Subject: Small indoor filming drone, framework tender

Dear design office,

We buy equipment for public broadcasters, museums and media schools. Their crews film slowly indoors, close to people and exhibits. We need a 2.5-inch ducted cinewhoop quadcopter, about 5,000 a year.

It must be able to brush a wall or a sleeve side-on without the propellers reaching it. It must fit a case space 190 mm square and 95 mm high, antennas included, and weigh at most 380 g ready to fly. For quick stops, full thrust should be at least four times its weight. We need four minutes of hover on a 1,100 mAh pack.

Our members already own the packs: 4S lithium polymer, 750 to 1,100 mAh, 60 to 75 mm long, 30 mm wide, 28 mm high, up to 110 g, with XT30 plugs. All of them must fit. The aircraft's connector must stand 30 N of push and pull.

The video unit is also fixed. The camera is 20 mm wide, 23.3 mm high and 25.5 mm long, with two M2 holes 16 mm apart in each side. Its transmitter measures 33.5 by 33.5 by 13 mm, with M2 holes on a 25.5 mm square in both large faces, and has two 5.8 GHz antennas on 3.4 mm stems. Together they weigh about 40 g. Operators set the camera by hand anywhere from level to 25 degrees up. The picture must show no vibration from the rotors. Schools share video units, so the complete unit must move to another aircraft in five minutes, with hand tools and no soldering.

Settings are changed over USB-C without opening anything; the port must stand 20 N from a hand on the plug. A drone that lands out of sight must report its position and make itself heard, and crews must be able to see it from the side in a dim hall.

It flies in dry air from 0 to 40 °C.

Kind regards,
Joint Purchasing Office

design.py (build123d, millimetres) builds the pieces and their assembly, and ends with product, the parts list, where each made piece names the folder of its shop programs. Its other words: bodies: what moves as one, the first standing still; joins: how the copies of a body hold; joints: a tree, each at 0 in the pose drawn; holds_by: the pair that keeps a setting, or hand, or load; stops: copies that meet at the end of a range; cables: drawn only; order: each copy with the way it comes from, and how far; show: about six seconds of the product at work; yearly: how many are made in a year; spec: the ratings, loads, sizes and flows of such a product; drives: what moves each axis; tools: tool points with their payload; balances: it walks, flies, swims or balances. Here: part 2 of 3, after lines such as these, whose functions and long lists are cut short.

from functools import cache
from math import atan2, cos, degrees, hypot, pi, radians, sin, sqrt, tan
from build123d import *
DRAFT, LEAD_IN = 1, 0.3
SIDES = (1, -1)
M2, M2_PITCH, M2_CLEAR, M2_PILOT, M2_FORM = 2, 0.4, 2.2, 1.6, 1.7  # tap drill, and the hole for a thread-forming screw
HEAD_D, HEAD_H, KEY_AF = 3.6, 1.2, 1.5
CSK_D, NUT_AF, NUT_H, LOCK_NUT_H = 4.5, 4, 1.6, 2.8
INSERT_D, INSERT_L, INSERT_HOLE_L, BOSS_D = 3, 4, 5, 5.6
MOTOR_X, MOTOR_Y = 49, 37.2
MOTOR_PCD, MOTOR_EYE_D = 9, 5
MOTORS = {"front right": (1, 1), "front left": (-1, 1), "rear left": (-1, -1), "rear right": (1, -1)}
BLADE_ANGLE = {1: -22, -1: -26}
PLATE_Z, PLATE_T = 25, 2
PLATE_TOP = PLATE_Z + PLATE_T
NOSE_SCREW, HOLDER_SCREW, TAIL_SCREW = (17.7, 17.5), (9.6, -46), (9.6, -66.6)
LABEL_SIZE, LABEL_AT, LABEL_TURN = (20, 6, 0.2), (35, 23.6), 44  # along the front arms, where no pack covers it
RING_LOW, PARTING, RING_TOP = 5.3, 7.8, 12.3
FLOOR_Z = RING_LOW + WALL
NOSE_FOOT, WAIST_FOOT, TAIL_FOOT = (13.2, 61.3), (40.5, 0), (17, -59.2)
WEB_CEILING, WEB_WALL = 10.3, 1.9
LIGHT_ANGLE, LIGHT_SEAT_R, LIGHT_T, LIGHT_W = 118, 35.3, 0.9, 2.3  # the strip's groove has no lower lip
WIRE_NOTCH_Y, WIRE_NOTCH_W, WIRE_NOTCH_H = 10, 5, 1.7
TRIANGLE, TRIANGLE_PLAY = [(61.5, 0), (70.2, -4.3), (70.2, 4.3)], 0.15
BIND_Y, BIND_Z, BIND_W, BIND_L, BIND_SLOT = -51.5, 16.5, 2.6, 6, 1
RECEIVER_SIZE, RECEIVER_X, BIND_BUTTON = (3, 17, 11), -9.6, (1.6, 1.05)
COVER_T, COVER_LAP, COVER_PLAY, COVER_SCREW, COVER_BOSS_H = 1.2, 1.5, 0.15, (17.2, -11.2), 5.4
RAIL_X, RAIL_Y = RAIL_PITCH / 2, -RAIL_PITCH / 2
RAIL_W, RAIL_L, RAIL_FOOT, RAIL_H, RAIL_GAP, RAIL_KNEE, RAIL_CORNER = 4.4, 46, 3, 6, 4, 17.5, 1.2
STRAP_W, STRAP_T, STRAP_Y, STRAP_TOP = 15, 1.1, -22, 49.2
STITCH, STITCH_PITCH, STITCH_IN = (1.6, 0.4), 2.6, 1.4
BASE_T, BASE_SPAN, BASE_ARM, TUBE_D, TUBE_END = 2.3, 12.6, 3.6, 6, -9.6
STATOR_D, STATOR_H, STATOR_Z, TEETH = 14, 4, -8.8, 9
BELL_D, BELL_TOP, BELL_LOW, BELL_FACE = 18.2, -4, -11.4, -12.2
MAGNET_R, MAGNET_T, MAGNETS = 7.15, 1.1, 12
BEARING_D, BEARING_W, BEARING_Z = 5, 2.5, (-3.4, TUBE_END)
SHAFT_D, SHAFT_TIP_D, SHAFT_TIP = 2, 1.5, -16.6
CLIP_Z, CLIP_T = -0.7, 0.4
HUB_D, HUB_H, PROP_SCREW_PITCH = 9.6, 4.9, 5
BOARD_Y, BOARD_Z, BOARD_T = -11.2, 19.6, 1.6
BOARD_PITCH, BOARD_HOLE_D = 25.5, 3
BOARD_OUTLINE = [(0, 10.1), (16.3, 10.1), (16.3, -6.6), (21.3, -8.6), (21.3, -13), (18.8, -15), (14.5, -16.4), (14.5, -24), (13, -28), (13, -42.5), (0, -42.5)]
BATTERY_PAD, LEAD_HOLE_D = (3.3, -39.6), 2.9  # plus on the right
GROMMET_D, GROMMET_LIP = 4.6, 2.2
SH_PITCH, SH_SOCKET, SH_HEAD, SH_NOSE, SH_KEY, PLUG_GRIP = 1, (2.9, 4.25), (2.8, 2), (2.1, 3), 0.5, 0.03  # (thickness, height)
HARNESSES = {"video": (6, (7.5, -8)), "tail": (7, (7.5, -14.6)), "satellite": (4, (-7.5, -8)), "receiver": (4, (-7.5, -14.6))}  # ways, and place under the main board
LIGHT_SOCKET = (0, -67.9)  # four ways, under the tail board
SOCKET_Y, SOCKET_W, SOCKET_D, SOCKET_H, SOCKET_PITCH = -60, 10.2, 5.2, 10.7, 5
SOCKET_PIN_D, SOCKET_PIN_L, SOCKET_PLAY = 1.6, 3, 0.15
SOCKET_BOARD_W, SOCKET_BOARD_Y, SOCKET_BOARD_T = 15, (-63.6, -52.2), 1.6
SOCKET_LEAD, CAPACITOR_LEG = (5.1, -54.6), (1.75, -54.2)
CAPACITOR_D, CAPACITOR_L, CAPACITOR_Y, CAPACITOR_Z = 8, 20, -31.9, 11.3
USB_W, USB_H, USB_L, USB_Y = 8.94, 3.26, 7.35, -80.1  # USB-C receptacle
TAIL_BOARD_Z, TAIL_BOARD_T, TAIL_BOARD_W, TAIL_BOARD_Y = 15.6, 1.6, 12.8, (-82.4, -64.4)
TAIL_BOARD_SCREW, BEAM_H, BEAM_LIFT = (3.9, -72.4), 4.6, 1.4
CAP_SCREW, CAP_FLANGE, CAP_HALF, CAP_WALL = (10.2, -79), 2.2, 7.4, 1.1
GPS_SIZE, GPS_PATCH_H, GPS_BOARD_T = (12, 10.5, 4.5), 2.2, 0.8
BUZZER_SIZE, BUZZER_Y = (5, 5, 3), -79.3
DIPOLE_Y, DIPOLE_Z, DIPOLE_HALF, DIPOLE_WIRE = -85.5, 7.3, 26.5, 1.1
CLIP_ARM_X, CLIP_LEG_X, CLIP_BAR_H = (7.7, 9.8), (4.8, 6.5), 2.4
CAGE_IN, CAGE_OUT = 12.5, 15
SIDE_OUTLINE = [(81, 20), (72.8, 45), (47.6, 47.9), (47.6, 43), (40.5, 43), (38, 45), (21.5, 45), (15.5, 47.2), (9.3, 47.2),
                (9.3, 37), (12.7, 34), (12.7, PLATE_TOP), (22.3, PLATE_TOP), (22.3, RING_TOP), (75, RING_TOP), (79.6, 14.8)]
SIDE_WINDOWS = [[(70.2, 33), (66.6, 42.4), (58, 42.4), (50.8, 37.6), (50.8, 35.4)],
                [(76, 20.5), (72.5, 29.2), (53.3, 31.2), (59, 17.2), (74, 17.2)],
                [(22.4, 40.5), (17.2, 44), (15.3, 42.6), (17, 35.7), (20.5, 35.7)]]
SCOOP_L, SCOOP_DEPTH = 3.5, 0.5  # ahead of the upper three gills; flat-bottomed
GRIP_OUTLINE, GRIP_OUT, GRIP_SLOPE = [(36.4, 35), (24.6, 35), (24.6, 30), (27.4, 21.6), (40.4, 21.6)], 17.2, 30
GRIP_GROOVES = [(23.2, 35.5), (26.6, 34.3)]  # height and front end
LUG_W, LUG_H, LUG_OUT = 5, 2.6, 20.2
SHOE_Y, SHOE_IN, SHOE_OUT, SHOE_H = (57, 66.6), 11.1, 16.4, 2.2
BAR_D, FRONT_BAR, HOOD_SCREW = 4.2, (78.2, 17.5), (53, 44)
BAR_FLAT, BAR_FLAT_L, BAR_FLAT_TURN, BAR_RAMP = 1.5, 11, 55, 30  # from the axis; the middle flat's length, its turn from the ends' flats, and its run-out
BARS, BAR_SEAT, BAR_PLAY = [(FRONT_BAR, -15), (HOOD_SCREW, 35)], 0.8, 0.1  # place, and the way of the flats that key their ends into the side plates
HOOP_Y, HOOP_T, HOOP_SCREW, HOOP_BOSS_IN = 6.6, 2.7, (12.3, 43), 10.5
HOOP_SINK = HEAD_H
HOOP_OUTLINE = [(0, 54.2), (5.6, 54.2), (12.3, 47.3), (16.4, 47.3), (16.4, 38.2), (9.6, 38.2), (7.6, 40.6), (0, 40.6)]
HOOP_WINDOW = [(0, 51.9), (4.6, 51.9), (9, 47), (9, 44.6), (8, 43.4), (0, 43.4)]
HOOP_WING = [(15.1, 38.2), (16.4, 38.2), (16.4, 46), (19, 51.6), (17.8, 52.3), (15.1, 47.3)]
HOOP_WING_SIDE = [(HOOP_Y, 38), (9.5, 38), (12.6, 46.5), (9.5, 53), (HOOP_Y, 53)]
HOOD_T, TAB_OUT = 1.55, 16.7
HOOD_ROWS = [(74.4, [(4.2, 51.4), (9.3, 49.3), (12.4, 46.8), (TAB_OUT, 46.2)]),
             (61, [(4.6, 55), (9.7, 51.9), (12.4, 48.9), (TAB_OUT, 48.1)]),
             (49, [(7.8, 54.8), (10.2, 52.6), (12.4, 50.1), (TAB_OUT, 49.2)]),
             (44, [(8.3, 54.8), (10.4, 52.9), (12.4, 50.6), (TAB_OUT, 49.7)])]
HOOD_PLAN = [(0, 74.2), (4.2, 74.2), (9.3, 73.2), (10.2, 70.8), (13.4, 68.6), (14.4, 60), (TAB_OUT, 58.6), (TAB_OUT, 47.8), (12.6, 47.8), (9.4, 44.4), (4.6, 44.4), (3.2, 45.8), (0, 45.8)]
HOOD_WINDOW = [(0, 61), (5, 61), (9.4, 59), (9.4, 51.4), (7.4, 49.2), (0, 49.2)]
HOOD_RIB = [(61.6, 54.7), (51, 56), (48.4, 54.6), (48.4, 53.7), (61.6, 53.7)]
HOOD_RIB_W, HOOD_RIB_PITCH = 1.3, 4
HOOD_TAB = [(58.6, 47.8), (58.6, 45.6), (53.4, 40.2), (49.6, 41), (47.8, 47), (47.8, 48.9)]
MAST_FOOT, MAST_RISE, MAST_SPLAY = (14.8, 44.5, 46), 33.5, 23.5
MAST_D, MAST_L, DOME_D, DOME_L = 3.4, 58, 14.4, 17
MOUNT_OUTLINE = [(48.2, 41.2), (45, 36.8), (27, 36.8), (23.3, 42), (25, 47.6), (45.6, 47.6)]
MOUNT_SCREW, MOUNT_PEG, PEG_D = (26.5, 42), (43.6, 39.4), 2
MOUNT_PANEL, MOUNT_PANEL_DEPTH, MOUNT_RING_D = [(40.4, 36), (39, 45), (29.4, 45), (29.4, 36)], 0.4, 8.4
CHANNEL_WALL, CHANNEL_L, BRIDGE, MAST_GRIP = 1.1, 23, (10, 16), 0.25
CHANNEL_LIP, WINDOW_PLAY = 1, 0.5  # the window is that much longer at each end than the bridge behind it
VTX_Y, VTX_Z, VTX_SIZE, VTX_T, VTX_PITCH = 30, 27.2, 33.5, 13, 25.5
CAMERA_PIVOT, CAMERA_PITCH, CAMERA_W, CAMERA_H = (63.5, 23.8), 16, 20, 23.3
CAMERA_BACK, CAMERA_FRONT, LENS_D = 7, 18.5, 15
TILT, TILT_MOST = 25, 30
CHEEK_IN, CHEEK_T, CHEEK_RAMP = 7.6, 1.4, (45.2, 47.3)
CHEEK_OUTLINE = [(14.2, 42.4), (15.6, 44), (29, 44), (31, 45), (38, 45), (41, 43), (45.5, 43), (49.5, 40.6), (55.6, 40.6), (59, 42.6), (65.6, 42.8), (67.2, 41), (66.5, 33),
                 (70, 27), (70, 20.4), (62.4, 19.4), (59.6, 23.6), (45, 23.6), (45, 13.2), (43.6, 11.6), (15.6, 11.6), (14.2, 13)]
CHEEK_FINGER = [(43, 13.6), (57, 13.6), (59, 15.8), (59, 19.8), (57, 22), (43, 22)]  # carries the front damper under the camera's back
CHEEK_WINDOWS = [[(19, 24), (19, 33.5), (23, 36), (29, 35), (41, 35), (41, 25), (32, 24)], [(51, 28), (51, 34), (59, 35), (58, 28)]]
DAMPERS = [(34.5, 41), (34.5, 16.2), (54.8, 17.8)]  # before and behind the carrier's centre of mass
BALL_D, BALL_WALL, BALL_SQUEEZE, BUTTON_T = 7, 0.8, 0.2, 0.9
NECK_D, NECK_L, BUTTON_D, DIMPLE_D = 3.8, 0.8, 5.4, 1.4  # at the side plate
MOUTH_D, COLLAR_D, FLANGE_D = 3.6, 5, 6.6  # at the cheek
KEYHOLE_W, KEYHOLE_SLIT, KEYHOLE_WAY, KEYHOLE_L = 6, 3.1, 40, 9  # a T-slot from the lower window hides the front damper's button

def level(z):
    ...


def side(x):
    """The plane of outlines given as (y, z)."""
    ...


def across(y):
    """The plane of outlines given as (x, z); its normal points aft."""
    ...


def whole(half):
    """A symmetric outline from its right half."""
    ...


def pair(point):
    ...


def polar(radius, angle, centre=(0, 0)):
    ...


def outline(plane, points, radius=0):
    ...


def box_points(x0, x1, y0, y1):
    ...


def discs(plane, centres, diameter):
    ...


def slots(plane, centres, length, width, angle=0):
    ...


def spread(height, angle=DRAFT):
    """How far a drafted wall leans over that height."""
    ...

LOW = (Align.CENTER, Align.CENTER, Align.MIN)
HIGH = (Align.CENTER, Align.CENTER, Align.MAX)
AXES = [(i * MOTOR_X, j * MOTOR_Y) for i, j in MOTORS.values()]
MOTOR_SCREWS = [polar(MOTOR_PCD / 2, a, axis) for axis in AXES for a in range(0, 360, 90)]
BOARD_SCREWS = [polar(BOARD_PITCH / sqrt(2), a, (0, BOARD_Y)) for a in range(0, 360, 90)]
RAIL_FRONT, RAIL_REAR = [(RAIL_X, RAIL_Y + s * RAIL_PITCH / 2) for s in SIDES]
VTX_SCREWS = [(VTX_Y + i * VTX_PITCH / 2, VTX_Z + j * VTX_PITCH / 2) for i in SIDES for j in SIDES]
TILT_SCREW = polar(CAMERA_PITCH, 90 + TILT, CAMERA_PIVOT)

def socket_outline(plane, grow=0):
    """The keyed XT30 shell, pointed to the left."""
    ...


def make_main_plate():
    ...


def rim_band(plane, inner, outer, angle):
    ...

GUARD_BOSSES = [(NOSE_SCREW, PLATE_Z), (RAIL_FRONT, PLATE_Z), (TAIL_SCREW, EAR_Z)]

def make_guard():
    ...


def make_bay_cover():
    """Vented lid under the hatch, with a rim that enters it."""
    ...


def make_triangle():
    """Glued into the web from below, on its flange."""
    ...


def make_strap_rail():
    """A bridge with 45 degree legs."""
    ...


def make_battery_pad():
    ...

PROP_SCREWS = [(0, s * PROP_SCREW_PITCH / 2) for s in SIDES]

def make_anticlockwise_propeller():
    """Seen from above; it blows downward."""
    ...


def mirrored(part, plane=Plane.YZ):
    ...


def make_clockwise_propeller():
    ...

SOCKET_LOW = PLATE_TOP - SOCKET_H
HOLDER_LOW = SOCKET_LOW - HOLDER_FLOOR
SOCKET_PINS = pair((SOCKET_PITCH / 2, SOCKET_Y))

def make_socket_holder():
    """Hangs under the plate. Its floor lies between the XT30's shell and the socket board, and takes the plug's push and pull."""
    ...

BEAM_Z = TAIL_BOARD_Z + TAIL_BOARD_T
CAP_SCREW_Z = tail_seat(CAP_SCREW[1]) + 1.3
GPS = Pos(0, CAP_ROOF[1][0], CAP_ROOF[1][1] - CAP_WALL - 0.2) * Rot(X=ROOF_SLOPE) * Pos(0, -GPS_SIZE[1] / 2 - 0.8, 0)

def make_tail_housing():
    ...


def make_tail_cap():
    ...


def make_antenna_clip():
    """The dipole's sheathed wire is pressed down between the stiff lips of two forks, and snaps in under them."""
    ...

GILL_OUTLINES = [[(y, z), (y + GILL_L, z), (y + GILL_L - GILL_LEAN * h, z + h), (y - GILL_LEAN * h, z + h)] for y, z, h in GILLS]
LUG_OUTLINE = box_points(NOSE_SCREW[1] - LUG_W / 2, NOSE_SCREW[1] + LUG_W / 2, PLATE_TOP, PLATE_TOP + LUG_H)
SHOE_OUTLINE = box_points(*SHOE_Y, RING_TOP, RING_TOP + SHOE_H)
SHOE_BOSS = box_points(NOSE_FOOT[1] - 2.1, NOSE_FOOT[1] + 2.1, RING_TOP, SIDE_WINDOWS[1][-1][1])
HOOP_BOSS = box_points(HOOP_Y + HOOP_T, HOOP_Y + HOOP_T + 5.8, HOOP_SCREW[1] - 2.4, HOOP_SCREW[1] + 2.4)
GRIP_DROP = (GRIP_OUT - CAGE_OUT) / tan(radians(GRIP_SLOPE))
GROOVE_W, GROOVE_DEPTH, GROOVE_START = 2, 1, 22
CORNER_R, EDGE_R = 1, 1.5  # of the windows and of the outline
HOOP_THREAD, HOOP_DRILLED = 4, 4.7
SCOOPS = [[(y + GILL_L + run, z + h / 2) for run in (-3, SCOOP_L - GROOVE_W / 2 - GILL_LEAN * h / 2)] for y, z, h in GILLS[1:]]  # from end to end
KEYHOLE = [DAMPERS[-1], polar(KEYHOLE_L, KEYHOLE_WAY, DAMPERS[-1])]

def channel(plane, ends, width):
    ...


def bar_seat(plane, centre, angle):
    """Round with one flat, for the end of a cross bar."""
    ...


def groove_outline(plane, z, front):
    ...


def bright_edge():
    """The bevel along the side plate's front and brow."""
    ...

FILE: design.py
@cache
def make_right_side_plate():
    top = GRIP_OUTLINE[0][1]
    with BuildPart() as plate:
        extrude(outline(side(CAGE_IN), SIDE_OUTLINE, EDGE_R), CAGE_OUT - CAGE_IN)
        add(bright_edge(), mode=Mode.SUBTRACT)
        # finger grip, the lug on the main plate and the shoe on the guard
        extrude(outline(side(CAGE_OUT), GRIP_OUTLINE), GRIP_OUT - CAGE_OUT)
        extrude(outline(across(41), [(CAGE_OUT, top), (GRIP_OUT, top), (GRIP_OUT, top - GRIP_DROP)]), 18, mode=Mode.SUBTRACT)
        for z, front in GRIP_GROOVES:
            extrude(groove_outline(side(GRIP_OUT), z, front), -GROOVE_DEPTH, mode=Mode.SUBTRACT)
        extrude(outline(side(CAGE_OUT), LUG_OUTLINE), LUG_OUT - CAGE_OUT)
        extrude(outline(side(CAGE_OUT), SHOE_OUTLINE), SHOE_OUT - CAGE_OUT)
        extrude(outline(side(SHOE_IN), SHOE_BOSS), CAGE_IN - SHOE_IN)
        extrude(outline(side(HOOP_BOSS_IN), HOOP_BOSS), CAGE_IN - HOOP_BOSS_IN)
        for window in SIDE_WINDOWS + GILL_OUTLINES:
            extrude(outline(side(CAGE_IN), window, CORNER_R), CAGE_OUT - CAGE_IN, mode=Mode.SUBTRACT)
        for centres, d in (([FRONT_BAR, HOOD_SCREW, MOUNT_PEG], M2_CLEAR), ([MOUNT_SCREW], M2)):
            extrude(discs(side(CAGE_IN), centres, d), CAGE_OUT - CAGE_IN, mode=Mode.SUBTRACT)
        for ends in SCOOPS:
            extrude(channel(side(CAGE_OUT), ends, GROOVE_W), -SCOOP_DEPTH, mode=Mode.SUBTRACT)
        for centre, angle in BARS:
            extrude(bar_seat(side(CAGE_IN), centre, angle), BAR_SEAT, dir=(1, 0, 0), mode=Mode.SUBTRACT)
        # each damper is buttoned behind a lip
        extrude(discs(side(CAGE_IN), DAMPERS, NECK_D), NECK_L, mode=Mode.SUBTRACT)
        extrude(discs(side(CAGE_IN + NECK_L), DAMPERS[:-1], BUTTON_D + 0.2), CAGE_OUT - CAGE_IN - NECK_L, mode=Mode.SUBTRACT)
        extrude(channel(side(CAGE_IN), KEYHOLE, KEYHOLE_SLIT), NECK_L, dir=(1, 0, 0), mode=Mode.SUBTRACT)
        extrude(channel(side(CAGE_IN + NECK_L), KEYHOLE, KEYHOLE_W), BUTTON_T, dir=(1, 0, 0), mode=Mode.SUBTRACT)
        extrude(discs(level(PLATE_TOP), [NOSE_SCREW], M2_CLEAR), LUG_H, mode=Mode.SUBTRACT)
        extrude(discs(level(RING_TOP), [NOSE_FOOT], M2), 6, mode=Mode.SUBTRACT)
        for d, depth in ((M2, HOOP_THREAD), (M2_PILOT, HOOP_DRILLED)):
            extrude(discs(across(HOOP_Y + HOOP_T), [HOOP_SCREW], d), -depth, mode=Mode.SUBTRACT)
    return plate.part


@cache
def make_left_side_plate():
    return mirrored(make_right_side_plate())


BAR_THREAD, BAR_DRILLED, BAR_CHAMFER = 5.2, 6.7, 0.2
BAR_END, BAR_KEY_L = CAGE_IN + BAR_SEAT, BAR_SEAT + 0.1


@cache
def make_cross_bar():
    """The flats at its ends face +x."""
    half, run = BAR_FLAT_L / 2, 1 / tan(radians(BAR_RAMP))
    with BuildPart() as bar:
        Cylinder(BAR_D / 2, 2 * BAR_END)
        chamfer(bar.edges().filter_by(GeomType.CIRCLE), BAR_CHAMFER)
        middle = [(BAR_FLAT, -half), (BAR_FLAT, half), (BAR_FLAT + 1, half + run), (BAR_FLAT + 1, -half - run)]
        extrude(outline(Plane.XZ.rotated((0, 0, BAR_FLAT_TURN)), middle), BAR_D, both=True, mode=Mode.SUBTRACT)
        for s in SIDES:
            extrude(outline(level(s * BAR_END), box_points(BAR_FLAT, BAR_D, -BAR_D, BAR_D)), -s * BAR_KEY_L, mode=Mode.SUBTRACT)
            for d, depth in ((M2, BAR_THREAD), (M2_PILOT, BAR_DRILLED - 0.5)):
                extrude(discs(level(s * BAR_END), [(0, 0)], d), -s * depth, mode=Mode.SUBTRACT)
    return bar.part


@cache
def make_rear_hoop():
    with BuildPart() as wing:
        extrude(outline(across(HOOP_Y), HOOP_WING), 6.2, dir=(0, 1, 0), taper=DRAFT / 2)
        extrude(outline(side(0), HOOP_WING_SIDE), 20, mode=Mode.INTERSECT)
    with BuildPart() as hoop:
        extrude(outline(across(HOOP_Y), whole(HOOP_OUTLINE), 0.5), -HOOP_T)
        extrude(outline(across(HOOP_Y), whole(HOOP_WINDOW), 0.6), -HOOP_T, mode=Mode.SUBTRACT)
        add(wing.part)
        mirror(wing.part, Plane.YZ)
        extrude(discs(across(HOOP_Y), pair(HOOP_SCREW), M2_CLEAR), -HOOP_T, mode=Mode.SUBTRACT)
        extrude(discs(across(HOOP_Y), pair(HOOP_SCREW), HEAD_D + 0.6), -HOOP_SINK, mode=Mode.SUBTRACT)
    return hoop.part


def hood_vault(drop, reach=0):
    """All that lies under the hood's skin, lowered by drop."""
    sections = []
    for k, (y, row) in enumerate(HOOD_ROWS):
        half = [(x, z - drop) for x, z in row[:-1]] + [(TAB_OUT + 1 + reach, row[-1][1] - drop - 0.2), (TAB_OUT + 1 + reach, 30 - reach)]
        sections.append(outline(across(y), whole(half)))
    with BuildPart() as vault:
        loft(sections, ruled=True)
    return vault.part


@cache
def make_hood():
    with BuildPart() as hood:
        add(hood_vault(0))
        extrude(outline(level(35), whole(HOOD_PLAN)), 25, mode=Mode.INTERSECT)
        add(hood_vault(HOOD_T, 1), mode=Mode.SUBTRACT)
        extrude(outline(level(45), whole(HOOD_WINDOW), 0.6), 15, mode=Mode.SUBTRACT)
        for k in (-1, 0, 1):
            extrude(outline(side(k * HOOD_RIB_PITCH), HOOD_RIB), HOOD_RIB_W / 2, both=True)
        with BuildPart() as tab:
            extrude(outline(side(CAGE_OUT - 1), HOOD_TAB), 4)
            lean = spread(9, 0.6)
            extrude(outline(across(60), [(CAGE_OUT, 49), (CAGE_OUT + lean, 41.8), (CAGE_OUT + 2 * LEAD_IN, 40), (TAB_OUT - lean, 40), (TAB_OUT, 49)]), 14, mode=Mode.INTERSECT)
        mirror(tab.part, Plane.YZ)
        extrude(discs(side(0), [HOOD_SCREW], M2_CLEAR), TAB_OUT, both=True, mode=Mode.SUBTRACT)
    return hood.part


MAST_WAY = Vector(cos(radians(MAST_RISE)) * sin(radians(MAST_SPLAY)), -cos(radians(MAST_RISE)) * cos(radians(MAST_SPLAY)), sin(radians(MAST_RISE)))
MAST_OUT = Vector(cos(radians(MAST_SPLAY)), sin(radians(MAST_SPLAY)), 0)
CHANNEL_R, CHANNEL_HALF = (MAST_D - MAST_GRIP) / 2, MAST_D / 2 + CHANNEL_WALL


def beside_mast(points):
    """(along the mast, above it) as seen from the side."""
    run = hypot(MAST_WAY.Y, MAST_WAY.Z)
    return [(MAST_FOOT[1] + t * MAST_WAY.Y + u * MAST_WAY.Z / run, MAST_FOOT[2] + t * MAST_WAY.Z - u * MAST_WAY.Y / run) for t, u in points]


def mast_slab(inner, outer):
    """The upright slab between two distances outboard of the mast's axis."""
    flat = Vector(MAST_WAY.X, MAST_WAY.Y, 0).normalized()
    corners = [Vector(MAST_FOOT) + flat * t + MAST_OUT * n for t, n in box_points(-12, 30, inner, outer)]
    return outline(level(30), [(p.X, p.Y) for p in corners])


def channel_part(points, inner, outer):
    with BuildPart() as part:
        extrude(outline(side(30), beside_mast(points)), -30)
        extrude(mast_slab(inner, outer), 40, mode=Mode.INTERSECT)
    return part.part


@cache
def make_right_antenna_holder():
    """A plate with a channel for the mast, closed from outside and inside in turn."""
    r, half, (start, end) = CHANNEL_R, CHANNEL_HALF, BRIDGE
    wall = [(-3, -half), (CHANNEL_L - 3, -half), (CHANNEL_L, half - 1), (CHANNEL_L - 1, half), (-1, half)]
    with BuildPart() as holder:
        add(channel_part(wall, 0, half))
        add(channel_part(box_points(start, end, -half, half), -half, 0))
        add(channel_part([(-3, -half), (start, -half), (start, -r), (-2.6, -r)], -CHANNEL_LIP, 0))
        bevelled = [(-5, -5), (half - 3.4, -5), (half + 1.6, 0), (half - 3.4, 5), (-5, 5)]
        extrude(outline(Plane(Vector(MAST_FOOT) - MAST_WAY * 6, x_dir=MAST_OUT, z_dir=MAST_WAY), bevelled), CHANNEL_L + 10, mode=Mode.INTERSECT)
        extrude(outline(side(0), box_points(0, 60, 30, 70)), CAGE_OUT, mode=Mode.SUBTRACT)
        extrude(outline(side(CAGE_OUT), MOUNT_OUTLINE, 0.6), TAB_OUT - CAGE_OUT)
        add(channel_part(box_points(-1, CHANNEL_L + 2, -r, r), -r, r), mode=Mode.SUBTRACT)
        add(channel_part(box_points(-1, start, -r, r), -12, 0), mode=Mode.SUBTRACT)
        add(channel_part(box_points(start - WINDOW_PLAY, end + WINDOW_PLAY, -r, r), 0, half + 1), mode=Mode.SUBTRACT)
        extrude(discs(side(CAGE_OUT), [MOUNT_SCREW], M2_CLEAR), 2, mode=Mode.SUBTRACT)
        extrude(discs(side(CAGE_OUT), DAMPERS[:1], BUTTON_D + 0.2), 2, mode=Mode.SUBTRACT)
        with BuildSketch(side(TAB_OUT)):  # a sunk panel, with a ring left standing round the damper
            add(outline(Plane.XY, MOUNT_PANEL))
            add(discs(Plane.XY, DAMPERS[:1], MOUNT_RING_D), mode=Mode.SUBTRACT)
        extrude(amount=-MOUNT_PANEL_DEPTH, mode=Mode.SUBTRACT)
        extrude(discs(side(CAGE_OUT), [MOUNT_PEG], PEG_D), -1.5)
        chamfer(holder.faces().sort_by(Axis.X)[0].edges(), LEAD_IN)
    return holder.part


@cache
def make_left_antenna_holder():
    return mirrored(make_right_antenna_holder())


def cheek_line(shift):
    """The cheek's inner face seen from above, moved outboard by shift: it steps out for the camera."""
    return [(CHEEK_IN + shift, 5), (CHEEK_IN + shift, CHEEK_RAMP[0] - shift / 3), (CAMERA_W / 2 + shift, CHEEK_RAMP[1] - shift / 3), (CAMERA_W / 2 + shift, 80)]


@cache
def make_right_cheek():
    with BuildPart() as cheek:
        extrude(outline(side(CHEEK_IN), CHEEK_OUTLINE, 0.8), 5)
        extrude(outline(level(5), cheek_line(0) + cheek_line(CHEEK_T)[::-1]), 45, mode=Mode.INTERSECT)
        extrude(outline(side(CHEEK_IN), CHEEK_FINGER, 0.8), CHEEK_T)
        extrude(discs(side(CHEEK_IN), VTX_SCREWS, 4.4), VTX_T / 2 - CHEEK_IN)
        for window in CHEEK_WINDOWS:
            extrude(outline(side(0), window, 1), CAGE_IN, mode=Mode.SUBTRACT)
        extrude(discs(side(0), VTX_SCREWS + [CAMERA_PIVOT], M2_CLEAR), CAGE_IN, mode=Mode.SUBTRACT)
        extrude(discs(side(0), DAMPERS, COLLAR_D), CAGE_IN, mode=Mode.SUBTRACT)
        with BuildSketch(side(0)):
            with BuildLine(mode=Mode.PRIVATE):
                sweep_of_screw = CenterArc(CAMERA_PIVOT, CAMERA_PITCH, 90, TILT_MOST)
            SlotArc(sweep_of_screw, M2_CLEAR)
        extrude(amount=CAGE_IN, mode=Mode.SUBTRACT)
    return cheek.part


@cache
def make_left_cheek():
    return mirrored(make_right_cheek())


BALL_L = CAGE_IN - CHEEK_IN - CHEEK_T

@cache
def make_damper():
    """A thin silicone shell of 30 Shore A, open at the cheek, buttoned through the cheek and through the side plate."""
    r, shoulder, mouth, low, top = BALL_D / 2, BALL_D / 2 - 0.6, MOUTH_D / 2, -CHEEK_T - BUTTON_T, BALL_L + NECK_L + BUTTON_T
    with BuildPart() as damper:
        with BuildSketch(Plane.XZ):
            with BuildLine():
                ball = ThreePointArc((shoulder, 0), (r, BALL_L / 2), (shoulder, BALL_L + BALL_SQUEEZE))
                room = ThreePointArc((mouth + 0.3, 0.3), (r - BALL_WALL, BALL_L / 2), (mouth + 0.3, BALL_L - BALL_WALL + BALL_SQUEEZE))
                Polyline(ball @ 1, (NECK_D / 2, BALL_L + BALL_SQUEEZE), (NECK_D / 2, top - BUTTON_T), (BUTTON_D / 2, top - BUTTON_T), (BUTTON_D / 2 - 0.5, top),
                         (DIMPLE_D / 2, top), (DIMPLE_D / 2, top - 0.5), (0, top - 0.5), (0, (room @ 1).Y), room @ 1)
                Polyline(room @ 0, (mouth, -0.3), (mouth, low), (FLANGE_D / 2 - 0.5, low), (FLANGE_D / 2, -CHEEK_T), (COLLAR_D / 2, -CHEEK_T), (COLLAR_D / 2, 0), ball @ 0)
            make_face()
        revolve(axis=Axis.Z)
    return damper.part


# ---------------------------------------------------------------- boards


@cache
def make_main_board():
    with BuildPart() as board:
        extrude(outline(Plane.XY, whole(BOARD_OUTLINE), 1.5), BOARD_T)
        extrude(discs(Plane.XY, BOARD_SCREWS, BOARD_HOLE_D), BOARD_T, mode=Mode.SUBTRACT)
        extrude(discs(Plane.XY, pair(BATTERY_PAD), LEAD_HOLE_D), BOARD_T, mode=Mode.SUBTRACT)
    return board.part


@cache
def make_socket_board():
    with BuildPart() as board:
        extrude(outline(Plane.XY, box_points(-SOCKET_BOARD_W / 2, SOCKET_BOARD_W / 2, *SOCKET_BOARD_Y), 1), SOCKET_BOARD_T)
        extrude(discs(Plane.XY, SOCKET_PINS, SOCKET_PIN_D + 0.2), SOCKET_BOARD_T, mode=Mode.SUBTRACT)
        extrude(discs(Plane.XY, pair(SOCKET_LEAD), LEAD_HOLE_D), SOCKET_BOARD_T, mode=Mode.SUBTRACT)
    return board.part


@cache
def make_tail_board():
    with BuildPart() as board:
        extrude(outline(Plane.XY, box_points(-TAIL_BOARD_W / 2, TAIL_BOARD_W / 2, *TAIL_BOARD_Y)), TAIL_BOARD_T)
        extrude(discs(Plane.XY, pair(TAIL_BOARD_SCREW), M2_CLEAR), TAIL_BOARD_T, mode=Mode.SUBTRACT)
    return board.part


# ---------------------------------------------------------------- bought: motor


@cache
def make_motor_base():
    with BuildPart() as base:
        with BuildSketch():
            for angle in (0, 90):
                SlotOverall(BASE_SPAN, BASE_ARM, rotation=angle)
            Circle(TUBE_D / 2 + 0.6)
            with PolarLocations(MOTOR_PCD / 2, 4):
                Circle(M2 / 2, mode=Mode.SUBTRACT)
        extrude(amount=-BASE_T)
        Cylinder(TUBE_D / 2, -TUBE_END, align=HIGH)
        Cylinder(BEARING_D / 2 - 0.5, -TUBE_END, align=HIGH, mode=Mode.SUBTRACT)
        Cylinder(BEARING_D / 2, -BEARING_Z[0], align=HIGH, mode=Mode.SUBTRACT)
        with Locations((0, 0, TUBE_END)):
            Cylinder(BEARING_D / 2, BEARING_W, align=LOW, mode=Mode.SUBTRACT)
    return base.part


TOOTH_W, YOKE_R, SHOE_R = 1.3, 3.7, 6.4


@cache
def make_motor_stator():
    with BuildPart() as stator:
        with BuildSketch(level(STATOR_Z)):
            Circle(STATOR_D / 2)
            Circle(SHOE_R, mode=Mode.SUBTRACT)
            with PolarLocations(STATOR_D / 2, TEETH, start_angle=180 / TEETH):
                Rectangle(2, 1.1, mode=Mode.SUBTRACT)
            with PolarLocations((YOKE_R + SHOE_R) / 2, TEETH):
                Rectangle(SHOE_R - YOKE_R + 0.4, TOOTH_W)
            Circle(YOKE_R)
            Circle(TUBE_D / 2, mode=Mode.SUBTRACT)
        extrude(amount=STATOR_H)
    return stator.part


@cache
def make_motor_winding():
    """Nine coils and the ring of wire that links them."""
    with BuildPart() as coil:
        with BuildSketch(side(YOKE_R + 0.15)):
            with Locations((0, STATOR_Z + STATOR_H / 2)):
                RectangleRounded(TOOTH_W + 1.3, STATOR_H + 2.4, 1)
                Rectangle(TOOTH_W, STATOR_H, mode=Mode.SUBTRACT)
        extrude(amount=SHOE_R - YOKE_R - 0.35)
    with BuildPart() as winding:
        with PolarLocations(0, TEETH):
            add(coil.part)
        with BuildSketch(level(STATOR_Z - 0.7)):
            Circle(YOKE_R + 0.5)
            Circle(YOKE_R - 0.1, mode=Mode.SUBTRACT)
        extrude(amount=0.5)
    return winding.part


@cache
def make_motor_bearing():
    with BuildPart() as bearing:
        Cylinder(BEARING_D / 2, BEARING_W, align=LOW)
        Cylinder(SHAFT_D / 2, BEARING_W, align=LOW, mode=Mode.SUBTRACT)
    return bearing.part


BELL_HUB_TOP, INNER_RING_D = TUBE_END - 0.4, 2.8


@cache
def make_motor_bell():
    """Flux ring on a spoked cap, whose collar puts the thrust on the lower bearing's inner ring."""
    r, inner = BELL_D / 2, MAGNET_R + MAGNET_T
    with BuildPart() as bell:
        revolve(outline(Plane.XZ, [(SHAFT_D / 2, BELL_FACE), (HUB_D / 2 + 1, BELL_FACE), (r - 0.4, BELL_LOW), (r, BELL_LOW + 0.4), (r, BELL_TOP - 0.2), (r - 0.2, BELL_TOP), (inner, BELL_TOP),
                                   (inner, BELL_LOW + 0.9), (4, BELL_FACE + 1.2), (3.4, BELL_HUB_TOP), (INNER_RING_D / 2, BELL_HUB_TOP), (INNER_RING_D / 2, TUBE_END), (SHAFT_D / 2, TUBE_END)]), Axis.Z)
        extrude(discs(level(BELL_FACE), [polar(6.3, a) for a in range(0, 360, 60)], 3), 2.2, mode=Mode.SUBTRACT)
        extrude(discs(level(BELL_FACE), PROP_SCREWS, M2), BELL_HUB_TOP - BELL_FACE, mode=Mode.SUBTRACT)
    return bell.part


@cache
def make_motor_magnets():
    with BuildPart() as magnets:
        with BuildSketch(level(STATOR_Z - 0.3)):
            Circle(MAGNET_R + MAGNET_T)
            Circle(MAGNET_R, mode=Mode.SUBTRACT)
            with PolarLocations(MAGNET_R + 0.3, MAGNETS):
                Rectangle(1.2, 0.6, mode=Mode.SUBTRACT)
        extrude(amount=STATOR_H + 0.6)
    return magnets.part


@cache
def make_motor_shaft():
    r, tip, groove = SHAFT_D / 2 - 0.01, SHAFT_TIP_D / 2, 0.75
    with BuildPart() as shaft:
        revolve(outline(Plane.XZ, [(0, 0.2), (r, 0.2), (r, CLIP_Z + CLIP_T + 0.05), (groove, CLIP_Z + CLIP_T + 0.05), (groove, CLIP_Z), (r, CLIP_Z), (r, BELL_HUB_TOP), (SHAFT_D / 2, BELL_HUB_TOP),
                                   (SHAFT_D / 2, BELL_FACE), (tip, BELL_FACE), (tip, SHAFT_TIP + 0.3), (tip - 0.3, SHAFT_TIP), (0, SHAFT_TIP)]), Axis.Z)
    return shaft.part


@cache
def make_motor_clip():
    """Retaining clip on its shim, which bears on the upper bearing's inner ring."""
    with BuildPart() as clip:
        with BuildSketch(level(CLIP_Z)):
            Circle(1.8)
            Circle(0.75, mode=Mode.SUBTRACT)
            Rectangle(2, 1.2, align=(Align.MIN, Align.CENTER), mode=Mode.SUBTRACT)
        extrude(amount=CLIP_T)
        with BuildSketch(level(CLIP_Z)):
            Circle(INNER_RING_D / 2)
            Circle(SHAFT_D / 2, mode=Mode.SUBTRACT)
        extrude(amount=BEARING_Z[0] + BEARING_W - CLIP_Z)
    return clip.part


# ---------------------------------------------------------------- bought: video and radio

VTX_REAR, VTX_FRONT, VTX_LOW, VTX_TOP = VTX_Y - VTX_SIZE / 2, VTX_Y + VTX_SIZE / 2, VTX_Z - VTX_SIZE / 2, VTX_Z + VTX_SIZE / 2
VTX_THREAD, VTX_PLUG_Y = 4, 21.5


def plug_nose(plane, ways, grip=0):
    """The section that enters a socket, keyed by a notch in two corners."""
    x, y = (ways + 1) * SH_PITCH / 2 - grip, SH_NOSE[0] / 2
    return outline(plane, whole([(x, -y), (x, y - SH_KEY), (x - SH_KEY, y - SH_KEY), (x - SH_KEY, y)]))


@cache
def make_harness_socket(ways):
    """Hangs from z = 0, mouth down."""
    with BuildPart() as socket:
        Box((ways + 2) * SH_PITCH, *SH_SOCKET, align=HIGH)
        extrude(plug_nose(level(-SH_SOCKET[1]), ways, PLUG_GRIP), SH_NOSE[1], mode=Mode.SUBTRACT)
    return socket.part


@cache
def make_harness_plug(ways):
    """Its head hangs from z = 0, its nose points up."""
    with BuildPart() as plug:
        extrude(plug_nose(Plane.XY, ways), SH_NOSE[1])
        chamfer(plug.faces().sort_by(Axis.Z)[-1].edges().filter_by(Axis.X).sort_by(Axis.Y)[0], LEAD_IN)
        Box((ways + 3) * SH_PITCH, *SH_HEAD, align=HIGH)
    return plug.part


@cache
def make_transmitter():
    """On edge: fins to the left, card slot and vents up; USB-C and the harness socket look down through the guard's keel window."""
    half = VTX_T / 2
    with BuildPart() as case:
        with BuildSketch(side(-half)):
            with Locations((VTX_Y, VTX_Z)):
                RectangleRounded(VTX_SIZE, VTX_SIZE, 2)
        extrude(amount=VTX_T)
        chamfer(case.faces().sort_by(Axis.X)[-1].edges(), 1.2)
        for k in range(-3, 4):
            extrude(outline(side(-half), box_points(VTX_Y + 2.7 * k - 0.8, VTX_Y + 2.7 * k + 0.8, 0, 50)), 2, mode=Mode.SUBTRACT)
        extrude(outline(level(VTX_TOP), box_points(-1.7, 3.5, VTX_REAR + 2.4, VTX_FRONT - 2.4), 0.6), -0.2, mode=Mode.SUBTRACT)
        extrude(slots(level(VTX_TOP), [(0.9, VTX_REAR + 3.6 + 1.7 * k) for k in (*range(9), 14, 15)], 4, 1), -1, mode=Mode.SUBTRACT)
        extrude(slots(level(VTX_TOP), [(-3.2, VTX_Y - 0.5)], 12, 1.3, 90), -2, mode=Mode.SUBTRACT)
        extrude(discs(level(VTX_TOP), [(1.2, VTX_Y + 3)], 1), -1, mode=Mode.SUBTRACT)
        extrude(slots(level(VTX_TOP - 0.2), [(1.2, VTX_Y + 6.6)], 2.2, 1.5, 90), 0.6)
        extrude(slots(level(VTX_LOW), [(0, VTX_Y)], USB_W, USB_H, 90), 5, mode=Mode.SUBTRACT)
        extrude(outline(across(VTX_REAR), box_points(-3.2, -2.8, 18, 50)), -0.4, mode=Mode.SUBTRACT)
        extrude(plug_nose(Plane((0, VTX_PLUG_Y, VTX_LOW)), HARNESSES["video"][0], PLUG_GRIP), SH_NOSE[1], mode=Mode.SUBTRACT)
        for s in SIDES:
            extrude(discs(side(s * half), VTX_SCREWS, M2), -s * VTX_THREAD, mode=Mode.SUBTRACT)
    return case.part


CAMERA_THREAD = 3


@cache
def make_camera():
    """Level, about its pivot: it looks along +y."""
    mid = CAMERA_PITCH / 2

    def section(y, width, height, radius):
        return outline(across(y), box_points(-width / 2, width / 2, mid - height / 2, mid + height / 2), radius)

    with BuildPart() as camera:
        loft([section(-CAMERA_BACK, CAMERA_W - 5, CAMERA_H - 7, 4), section(-3, CAMERA_W, CAMERA_H, 2), section(5, CAMERA_W, CAMERA_H, 2),
              section(9, CAMERA_W - 0.4, 21, 6), section(CAMERA_FRONT - 1, CAMERA_W - 0.4, 21, 7), section(CAMERA_FRONT, CAMERA_W - 1.6, 19.6, 6.5)], ruled=True)
        extrude(discs(across(CAMERA_FRONT), [(0, mid)], LENS_D), 1.5, mode=Mode.SUBTRACT)
        extrude(discs(across(CAMERA_FRONT), [(0, mid)], LENS_D + 1.6), 0.4, mode=Mode.SUBTRACT)
        extrude(outline(across(CAMERA_FRONT), box_points(-5.5, 5.5, mid - CAMERA_H, mid + CAMERA_H)), 0.7, mode=Mode.SUBTRACT)
        # the back's screw, sunk and cross-slotted
        extrude(discs(across(-CAMERA_BACK), [(0, mid + 4.5)], 3), -0.5, mode=Mode.SUBTRACT)
        for angle in (45, 135):
            extrude(slots(across(-CAMERA_BACK), [(0, mid + 4.5)], 1.8, 0.4, angle), -1, mode=Mode.SUBTRACT)
        for s in SIDES:
            extrude(discs(side(s * CAMERA_W / 2), [(0, 0), (0, CAMERA_PITCH)], M2), -s * CAMERA_THREAD, mode=Mode.SUBTRACT)
    return camera.part


@cache
def make_lens():
    with BuildPart() as lens:
        with BuildSketch(Plane.XZ):
            with BuildLine():
                dome = ThreePointArc((LENS_D / 2, 0.5), (LENS_D / 4, 1.1), (0, 1.3))
                Polyline(dome @ 1, (0, 0), (LENS_D / 2, 0), dome @ 0)
            make_face()
        revolve(axis=Axis.Z)
    return lens.part


MAST_START, DOME_COLLAR = 1.5, 3


@cache
def make_antenna_stem():
    """Coaxial lead in a rubber sheath."""
    r, end = MAST_D / 2, MAST_L - DOME_L - DOME_COLLAR
    with BuildPart() as stem:
        revolve(outline(Plane.XZ, [(0, MAST_START), (1, MAST_START), (1, 6), (r, 6.5), (r, end), (0, end)]), Axis.Z)
    return stem.part


@cache
def make_video_antenna():
    dome, neck = DOME_D / 2, MAST_L - DOME_L
    with BuildPart() as antenna:
        revolve(outline(Plane.XZ, [(0, neck - DOME_COLLAR), (2.9, neck - DOME_COLLAR), (3.1, neck), (dome - 1.6, neck), (dome, neck + 1.8), (dome, neck + 5), (dome - 0.25, neck + 5.15),
                                   (dome, neck + 5.3), (dome - 0.7, MAST_L - 0.6), (dome - 1.3, MAST_L), (0, MAST_L)]), Axis.Z)
        extrude(discs(level(MAST_L), [polar(dome - 0.2, a) for a in range(0, 360, 90)], 1.4), -9, mode=Mode.SUBTRACT)
    return antenna.part


DIPOLE_STEM = 7


@cache
def make_dipole():
    """T antenna along x, its stem toward +y."""
    wire = DIPOLE_WIRE / 2
    with BuildPart() as dipole:
        with BuildSketch():
            with BuildLine():
                belly = ThreePointArc((-6.4, 1.5), (0, 2.3), (6.4, 1.5))
                Polyline(belly @ 1, (6.4, wire), (15, wire), (15, 0.9), (DIPOLE_HALF - 0.5, 0.9), (DIPOLE_HALF, 0.4), (DIPOLE_HALF, 0), (0, 0))
                Polyline(belly @ 0, (-6.4, wire), (-15, wire), (-15, 0.9), (0.5 - DIPOLE_HALF, 0.9), (-DIPOLE_HALF, 0.4), (-DIPOLE_HALF, 0), (0, 0))
            make_face()
        revolve(axis=Axis.X)
        revolve(outline(Plane.XY, [(0, 0), (1.6, 0), (1.4, DIPOLE_STEM - 1.5), (0.7, DIPOLE_STEM), (0, DIPOLE_STEM)]), Axis.Y)
    return dipole.part


def make_block(size, radius=0.4):
    with BuildPart() as block:
        Box(*size, align=LOW)
        fillet(block.edges().filter_by(Axis.Z), radius)
    return block.part


@cache
def make_receiver():
    """On edge, its bind button toward the tongue in the guard's wall."""
    with BuildPart() as receiver:
        add(make_block(RECEIVER_SIZE))
        extrude(discs(side(-RECEIVER_SIZE[0] / 2), [(0, BIND_Z + 0.4 - FLOOR_Z)], BIND_BUTTON[0]), -BIND_BUTTON[1])
    return receiver.part


@cache
def make_buzzer():
    with BuildPart() as buzzer:
        add(make_block(BUZZER_SIZE))
        extrude(discs(level(BUZZER_SIZE[2]), [(0, 0)], 1), -1, mode=Mode.SUBTRACT)
    return buzzer.part


@cache
def make_satellite_module():
    """Patch antenna on top, board and shield below."""
    with BuildPart() as module:
        Box(GPS_SIZE[0] - 0.8, GPS_SIZE[1] - 0.8, GPS_PATCH_H, align=HIGH)
        with Locations((0, 0, -GPS_PATCH_H)):
            Box(*GPS_SIZE[:2], GPS_BOARD_T, align=HIGH)
            Box(GPS_SIZE[0] - 2, GPS_SIZE[1] - 2, GPS_SIZE[2] - GPS_PATCH_H, align=HIGH)
    return module.part


@cache
def make_capacitor():
    with BuildPart() as can:
        Cylinder(CAPACITOR_D / 2, CAPACITOR_L, align=LOW)
        fillet(can.edges().filter_by(GeomType.CIRCLE), 0.5)
    return can.part


@cache
def make_battery_socket():
    """XT30 shell, from its foot."""
    with BuildPart() as socket:
        extrude(socket_outline(Plane.XY), SOCKET_H)
        extrude(socket_outline(level(SOCKET_H), -0.6), -5.5, mode=Mode.SUBTRACT)
        extrude(discs(Plane.XY, pair((SOCKET_PITCH / 2, 0)), 2), SOCKET_H, mode=Mode.SUBTRACT)
    return socket.part


@cache
def make_socket_pin():
    with BuildPart() as pin:
        revolve(outline(Plane.XZ, [(0, -SOCKET_PIN_L), (SOCKET_PIN_D / 2, -SOCKET_PIN_L), (SOCKET_PIN_D / 2, 0), (1, 0), (1, SOCKET_H - 1.2), (0.5, SOCKET_H - 0.6), (0, SOCKET_H - 0.6)]), Axis.Z)
    return pin.part


@cache
def make_usb_socket():
    """USB-C shell and tongue, hanging from z = 0, mouth aft."""
    mouth, middle, deep = across(-USB_L / 2), [(0, -USB_H / 2)], 6.2
    with BuildPart() as socket:
        extrude(outline(mouth, box_points(-USB_W / 2, USB_W / 2, -USB_H, 0), 1.5), -USB_L)
        extrude(slots(mouth, middle, 8.34, 2.56), -deep, mode=Mode.SUBTRACT)
        extrude(outline(across(deep - USB_L / 2), box_points(-3.35, 3.35, -USB_H / 2 - 0.35, -USB_H / 2 + 0.35)), 4.5)
    return socket.part


@cache
def make_light_strip():
    with BuildPart() as strip:
        extrude(rim_band(level(PARTING), LIGHT_SEAT_R, LIGHT_SEAT_R + LIGHT_T, LIGHT_ANGLE - 0.5), LIGHT_W, dir=(0, 0, -1))
    return strip.part


@cache
def make_warning_label():
    return make_block(LABEL_SIZE)


@cache
def make_strap():
    t = STRAP_T / 2
    inner, outer = RAIL_X - RAIL_W / 2 - t, RAIL_X + RAIL_W / 2 + t
    low, top = PLATE_TOP + RAIL_GAP - t, STRAP_TOP - 3 * t
    path = [(inner + STRAP_T + 0.05, PLATE_TOP + 12.5), (inner + STRAP_T + 0.05, PLATE_TOP + 9.4), (outer, PLATE_TOP + RAIL_H + 1.4), (outer, low), (inner, low), (inner, top), (-inner, top), (-inner, low), (-outer - 0.4, low),
            (-outer - 0.4, PLATE_TOP + 10), (-inner - 0.8, top + STRAP_T + 0.05), (6, top + STRAP_T + 0.05)]
    radii = [1.5, 1.5, 0.7, 0.7, 3, 3, 0.7, 0.7, 10, 4]
    with BuildPart() as strap:
        with BuildSketch(across(-STRAP_W / 2)):
            with BuildLine():
                FilletPolyline(*path, radius=radii)
                offset(amount=t, side=Side.BOTH)
            make_face()
        extrude(amount=STRAP_W, dir=(0, 1, 0))
        with BuildSketch(level(top + t + 0.02)):
            with Locations((path[-1][0] - STRAP_W / 2, 0)):
                Rectangle(STRAP_W / 2 + 2, STRAP_W + 2, align=(Align.MIN, Align.CENTER))
                Circle(STRAP_W / 2 + 0.05, mode=Mode.SUBTRACT)
        extrude(amount=2, mode=Mode.SUBTRACT)
        # stitches along the edges of the tab and round its tip
        with BuildSketch(level(STRAP_TOP + 0.05)):
            with Locations((path[-1][0] - STRAP_W / 2, 0)):
                with PolarLocations(STRAP_W / 2 - STITCH_IN, 8, -90, 180, endpoint=True):
                    Rectangle(*STITCH[::-1])
                with Locations(*[(-k * STITCH_PITCH, s * (STRAP_W / 2 - STITCH_IN)) for k in range(1, 6) for s in SIDES]):
                    Rectangle(*STITCH)
        extrude(amount=-0.25, mode=Mode.SUBTRACT)
    return strap.part


# ---------------------------------------------------------------- bought: fasteners


def hex_key(z):
    with BuildSketch(level(z)) as key:
        RegularPolygon(KEY_AF / 2, 6, major_radius=False)
    return key.sketch


@cache
def make_button_screw(length):
    with BuildPart() as screw:
        with BuildSketch(Plane.XZ):
            with BuildLine():
                dome = RadiusArc((HEAD_D / 2, 0.3), (1, HEAD_H), -1.6)
                Polyline(dome @ 1, (0, HEAD_H), (0, -length), (M2 / 2 - 0.2, -length), (M2 / 2, 0.2 - length), (M2 / 2, 0), (HEAD_D / 2, 0), dome @ 0)
            make_face()
        revolve(axis=Axis.Z)
        extrude(hex_key(HEAD_H), -0.9, mode=Mode.SUBTRACT)
    return screw.part


@cache
def make_countersunk_screw(length):
    with BuildPart() as screw:
        revolve(outline(Plane.XZ, [(0, 0), (CSK_D / 2, 0), (M2 / 2, (M2 - CSK_D) / 2), (M2 / 2, 0.2 - length), (M2 / 2 - 0.2, -length), (0, -length)]), Axis.Z)
        extrude(hex_key(0), -0.9, mode=Mode.SUBTRACT)
    return screw.part


@cache
def make_nut():
    with BuildPart() as nut:
        with BuildSketch():
            RegularPolygon(NUT_AF / 2, 6, major_radius=False)
            Circle(M2 / 2, mode=Mode.SUBTRACT)
        extrude(amount=NUT_H)
    return nut.part


@cache
def make_lock_nut():
    with BuildPart() as nut:
        add(make_nut())
        extrude(discs(level(NUT_H), [(0, 0)], NUT_AF - 0.2), LOCK_NUT_H - NUT_H, taper=25)
        extrude(discs(level(NUT_H), [(0, 0)], M2), LOCK_NUT_H - NUT_H, mode=Mode.SUBTRACT)
    return nut.part


@cache
def make_insert():
    with BuildPart() as insert:
        Cylinder(INSERT_D / 2, INSERT_L, align=HIGH)
        Cylinder(M2 / 2, INSERT_L, align=HIGH, mode=Mode.SUBTRACT)
    return insert.part


@cache
def make_grommet():
    r, groove, top = GROMMET_D / 2, BOARD_HOLE_D / 2, BOARD_T + GROMMET_LIP
    with BuildPart() as grommet:
        revolve(outline(Plane.XZ, [(M2 / 2, -GROMMET_LIP), (r - 0.5, -GROMMET_LIP), (r, -0.8), (r, 0), (groove, 0), (groove, BOARD_T), (r, BOARD_T), (r, BOARD_T + 0.8), (r - 0.5, top), (M2 / 2, top)]), Axis.Z)
    return grommet.part


# ---------------------------------------------------------------- places


def up(points, z):
    return [Pos(x, y, z) for x, y in points]


def down(points, z):
    return [Pos(x, y, z) * Rot(X=180) for x, y in points]


def outboard(points, x):
    """On the right side and then on the left, with z pointing outboard."""
    return [Pos(s * x, y, z) * Rot(Y=s * 90) for s in SIDES for y, z in points]


def mast(s):
    return Location(Plane((s * MAST_FOOT[0], *MAST_FOOT[1:]), x_dir=(s * MAST_OUT.X, MAST_OUT.Y, 0), z_dir=(s * MAST_WAY.X, MAST_WAY.Y, MAST_WAY.Z)))


STATORS = up(AXES, PLATE_Z)
ROTORS = [place * Rot(Z=BLADE_ANGLE[j] if i > 0 else 180 - BLADE_ANGLE[j]) for place, (i, j) in zip(STATORS, MOTORS.values())]
HUB = Pos(0, 0, BELL_FACE - HUB_H)
CAMERA = Pos(0, *CAMERA_PIVOT) * Rot(X=TILT)
BOARD_SOCKETS = {name: Pos(*at, BOARD_Z) for name, (_, at) in HARNESSES.items()}
FOUR_WAY = [BOARD_SOCKETS["satellite"], BOARD_SOCKETS["receiver"], Pos(*LIGHT_SOCKET, TAIL_BOARD_Z)]
SEATED = Pos(0, 0, -SH_SOCKET[1])
VTX_PLUG = Pos(0, VTX_PLUG_Y, VTX_LOW)

if __name__ == "__main__":
    assembly = Compound(children=[
        Location() * make_guard(),  # Guard-1
        Pos(0, 0, PLATE_Z) * make_main_plate(),  # Main plate-1
        *[Pos(s * LABEL_AT[0], LABEL_AT[1], PLATE_TOP) * Rot(Z=s * LABEL_TURN) * make_warning_label() for s in SIDES],  # Warning label
        *[Rot(Z=a) * Pos(TRIANGLE[0][0], 0, WEB_CEILING) * make_triangle() for a in (0, 180)],  # Triangle
        *[Rot(Z=a) * make_light_strip() for a in (0, 180)],  # Light strip
        *[place * make_insert() for centre, top in GUARD_BOSSES for place in up(pair(centre), top)],  # Insert
        *[place * make_strap_rail() for place in up(pair((RAIL_X, RAIL_Y)), PLATE_TOP)],  # Strap rail
        *[place * make_button_screw(8) for place in up(pair(RAIL_FRONT), PLATE_TOP + RAIL_FOOT)],  # Rail screw
        *[place * make_button_screw(5) for place in up(pair(RAIL_REAR), PLATE_TOP + RAIL_FOOT)],  # Rear rail screw
        *[Pos(0, RAIL_Y, PLATE_TOP) * Rot(Z=a) * make_battery_pad() for a in (0, 180)],  # Battery pad
        Pos(0, STRAP_Y, 0) * make_strap(),  # Strap-1
        *[place * make_motor_base() for place in STATORS],  # Motor base
        *[place * make_motor_stator() for place in STATORS],  # Motor stator
        *[place * make_motor_winding() for place in STATORS],  # Motor winding
        *[place * Pos(0, 0, z) * make_motor_bearing() for place in STATORS for z in BEARING_Z],  # Motor bearing
        *[place * make_motor_bell() for place in ROTORS],  # Motor bell
        *[place * make_motor_magnets() for place in ROTORS],  # Motor magnets
        *[place * make_motor_shaft() for place in ROTORS],  # Motor shaft
        *[place * make_motor_clip() for place in ROTORS],  # Motor clip
        *[place * make_button_screw(4) for place in up(MOTOR_SCREWS, PLATE_TOP)],  # Motor screw
        *[place * HUB * make_anticlockwise_propeller() for place in ROTORS[0::2]],  # Anticlockwise propeller
        *[place * HUB * make_clockwise_propeller() for place in ROTORS[1::2]],  # Clockwise propeller
        *[place * HUB * hole * make_button_screw(7) for place in ROTORS for hole in down(PROP_SCREWS, 0)],  # Propeller screw
        Pos(0, 0, BOARD_Z) * make_main_board(),  # Main board-1
        *[place * make_countersunk_screw(14) for place in up(BOARD_SCREWS, PLATE_TOP)],  # Board screw
        *[place * make_nut() for place in down(BOARD_SCREWS, PLATE_Z)],  # Board nut
        *[place * make_grommet() for place in up(BOARD_SCREWS, BOARD_Z)],  # Grommet
        *[place * make_lock_nut() for place in down(BOARD_SCREWS, BOARD_Z - GROMMET_LIP)],  # Lock nut
        BOARD_SOCKETS["video"] * make_harness_socket(6),  # Video socket-1
        BOARD_SOCKETS["tail"] * make_harness_socket(7),  # Tail socket-1
        *[place * make_harness_socket(4) for place in FOUR_WAY],  # Four-way socket
        *[place * make_harness_plug(6) for place in (VTX_PLUG, BOARD_SOCKETS["video"] * SEATED)],  # Video plug
        BOARD_SOCKETS["tail"] * SEATED * make_harness_plug(7),  # Tail plug-1
        *[place * SEATED * make_harness_plug(4) for place in FOUR_WAY],  # Four-way plug
        Pos(0, 0, RING_LOW) * make_bay_cover(),  # Bay cover-1
        *[place * make_button_screw(6) for place in down(pair(COVER_SCREW), RING_LOW - COVER_T)],  # Cover screw
        Location() * make_socket_holder(),  # Socket holder-1
        Pos(0, SOCKET_Y, SOCKET_LOW) * make_battery_socket(),  # Battery socket-1
        *[place * make_socket_pin() for place in up(SOCKET_PINS, SOCKET_LOW)],  # Socket pin
        Pos(0, 0, HOLDER_LOW - SOCKET_BOARD_T) * make_socket_board(),  # Socket board-1
        *[place * make_countersunk_screw(6) for place in up(pair(HOLDER_SCREW), PLATE_TOP)],  # Holder screw
        Pos(0, CAPACITOR_Y, CAPACITOR_Z) * Rot(X=90) * make_capacitor(),  # Capacitor-1
        Pos(RECEIVER_X, BIND_Y, FLOOR_Z) * make_receiver(),  # Receiver-1
        Location() * make_tail_housing(),  # Tail housing-1
        Pos(0, 0, TAIL_BOARD_Z) * make_tail_board(),  # Tail board-1
        Pos(0, USB_Y, TAIL_BOARD_Z) * make_usb_socket(),  # USB socket-1
        Pos(0, BUZZER_Y, BEAM_Z) * make_buzzer(),  # Buzzer-1
        Location() * make_antenna_clip(),  # Antenna clip-1
        *[place * make_button_screw(8) for place in down(pair(TAIL_BOARD_SCREW), TAIL_BOARD_Z - CLIP_BAR_H)],  # Clip screw
        Pos(0, DIPOLE_Y, DIPOLE_Z) * make_dipole(),  # Dipole-1
        *[place * make_button_screw(8) for place in up(pair(TAIL_SCREW), PLATE_TOP)],  # Tail screw
        Location() * make_tail_cap(),  # Tail cap-1
        GPS * make_satellite_module(),  # Satellite module-1
        *[place * make_button_screw(6) for place in up(pair(CAP_SCREW), CAP_SCREW_Z)],  # Cap screw
        Location() * make_right_side_plate(),  # Right side plate-1
        Location() * make_left_side_plate(),  # Left side plate-1
        *[Pos(0, *centre) * Rot(X=angle + 90) * Rot(Y=90) * make_cross_bar() for centre, angle in BARS],  # Cross bar
        *[place * make_button_screw(6) for place in outboard([FRONT_BAR], CAGE_OUT)],  # Bar screw
        Location() * make_hood(),  # Hood-1
        *[place * make_button_screw(8) for place in outboard([HOOD_SCREW], TAB_OUT - 0.05)],  # Hood screw
        Location() * make_rear_hoop(),  # Rear hoop-1
        *[Pos(x, HOOP_Y + HOOP_SINK, z) * Rot(X=90) * make_button_screw(5) for x, z in pair(HOOP_SCREW)],  # Hoop screw
        Location() * make_right_antenna_holder(),  # Right antenna holder-1

        Location() * make_left_antenna_holder(),  # Left antenna holder-1
        *[place * make_button_screw(4) for place in outboard([MOUNT_SCREW], TAB_OUT)],  # Antenna screw
        *[mast(s) * make_antenna_stem() for s in SIDES],  # Antenna stem
        *[mast(s) * make_video_antenna() for s in SIDES],  # Video antenna
        Location() * make_transmitter(),  # Transmitter-1
        Location() * make_right_cheek(),  # Right cheek-1
        Location() * make_left_cheek(),  # Left cheek-1
        *[place * make_button_screw(6) for place in outboard(VTX_SCREWS, CHEEK_IN + CHEEK_T)],  # Cheek screw
        *[place * make_damper() for place in outboard(DAMPERS, CHEEK_IN + CHEEK_T)],  # Damper
        CAMERA * make_camera(),  # Camera-1
        CAMERA * Pos(0, CAMERA_FRONT - 1.5, CAMERA_PITCH / 2) * Rot(X=-90) * make_lens(),  # Lens-1
        *[place * make_button_screw(4) for place in outboard([CAMERA_PIVOT, TILT_SCREW], CAMERA_W / 2 + CHEEK_T)],  # Camera screw
        *[place * make_button_screw(8) for place in up(pair(NOSE_SCREW), PLATE_TOP + LUG_H)],  # Lug screw
        *[place * make_button_screw(6) for place in down(pair(NOSE_FOOT), WEB_CEILING)],  # Shoe screw
    ])

# ---------------------------------------------------------------- wiring

# The middle phase pad of the right front and the right rear motor, on the main board's underside at its rim
PHASE_PADS, PHASE_PITCH = {1: (14.8, 1.5), -1: (11.5, -35)}, 4
TAIL_PADS_Y = -65.6


def cable(d, colour, points, last="frame"):
    points = [Vector(p) for p in points]
    bodies = ["frame"] * (len(points) - 1) + [last]
    return {"d": d, "finish": f"{colour} rubber", "through": [[b, [round(v, 2) for v in p], [round(v, 3) for v in w]] for b, p, w in zip(bodies, points, headings(points))]}


def headings(points):
    legs = [Vector(), *[(b - a).normalized() for a, b in zip(points, points[1:])], Vector()]
    return [(a + b).normalized() for a, b in zip(legs, legs[1:])]


def plug_tail(plug, x=0, toward=(0, -1)):
    """A lead leaves a plug's head downward, and turns that way."""
    return [(plug * Pos(x + toward[0] * run, toward[1] * run, -SH_HEAD[1] - drop)).position for run, drop in ((0, 0), (0.2, 1), (1.2, 2.2))]


def twisted(d, colours, start, way, end):
    """Cores that lie side by side at both ends and are twisted between; start and end give a core's points from its place in the row."""
    way, count, cores = [Vector(p) for p in way], len(colours), []
    for k, colour in enumerate(colours):
        x, middle = ((count - 1) / 2 - k) * SH_PITCH, []
        for n, (point, heading) in enumerate(zip(way, headings(way))):
            u, v = polar(d / 2 / sin(pi / count), 360 * k / count + 25 * (n - 4))
            middle.append(Plane(point, heading.cross(Vector(0, 0, 1)), heading).from_local_coords((u, v)))
        cores.append(cable(d, colour, start(x) + middle + end(x)[::-1]))
    return cores


def motor_lead(i, j, k):
    """One of three phases: under the arm, through the notch in the bay's wall, down past the board's edge and onto its pad."""
    z, step, (px, py) = PLATE_Z - 0.7, 1.1 * k, PHASE_PADS[j]
    arm = [(MOTOR_X - 2.4 + 0.7 * step, MOTOR_Y - 2.4 - 0.7 * step, z), (40 + 0.7 * step, 27.4 - 0.7 * step, z), (29.4 + 0.7 * step, 14.4 - 0.7 * step, z)]
    arm = [(x, j * y, z) for x, y, z in arm]
    if j > 0:
        py -= k * PHASE_PITCH
        bay = [(23.6 + 0.2 * step, WIRE_NOTCH_Y + 0.2 - step, z), (20.2, 9.4 - step, z - 1.9), (18.8, 8.2 - 1.3 * step, 19.2), (16.8, 5.6 - 2.2 * step, 17.4)]
    else:
        py += k * PHASE_PITCH
        bay = [(24, -WIRE_NOTCH_Y - 0.3 + step, z - 0.1 * k), (21.2, -13 + 0.3 * step, z - 1.1 - step), (17.8 - 0.6 * step, -17.4 + 0.4 * step, 22.4 - 0.6 * step), (16 - 0.4 * step, -20.4 + step, 19),
               (14 - 0.8 * step, -25, 17.4), (12.6 - 0.6 * step, py + 3.4, 17.6)]
    return cable(1, "black", [(i * x, y, h) for x, y, h in arm + bay + [(px, py, BOARD_Z - 0.4)]])


def battery_lead(s, colour):
    (x, y), (px, py) = SOCKET_LEAD, BATTERY_PAD
    return cable(3.2, colour, [(s * x, y, HOLDER_LOW + 0.8), (s * (x + 0.5), y + 4.5, 17.3), (s * x, py - 4.5, 17.7), (s * px, py, BOARD_Z - 0.8)])
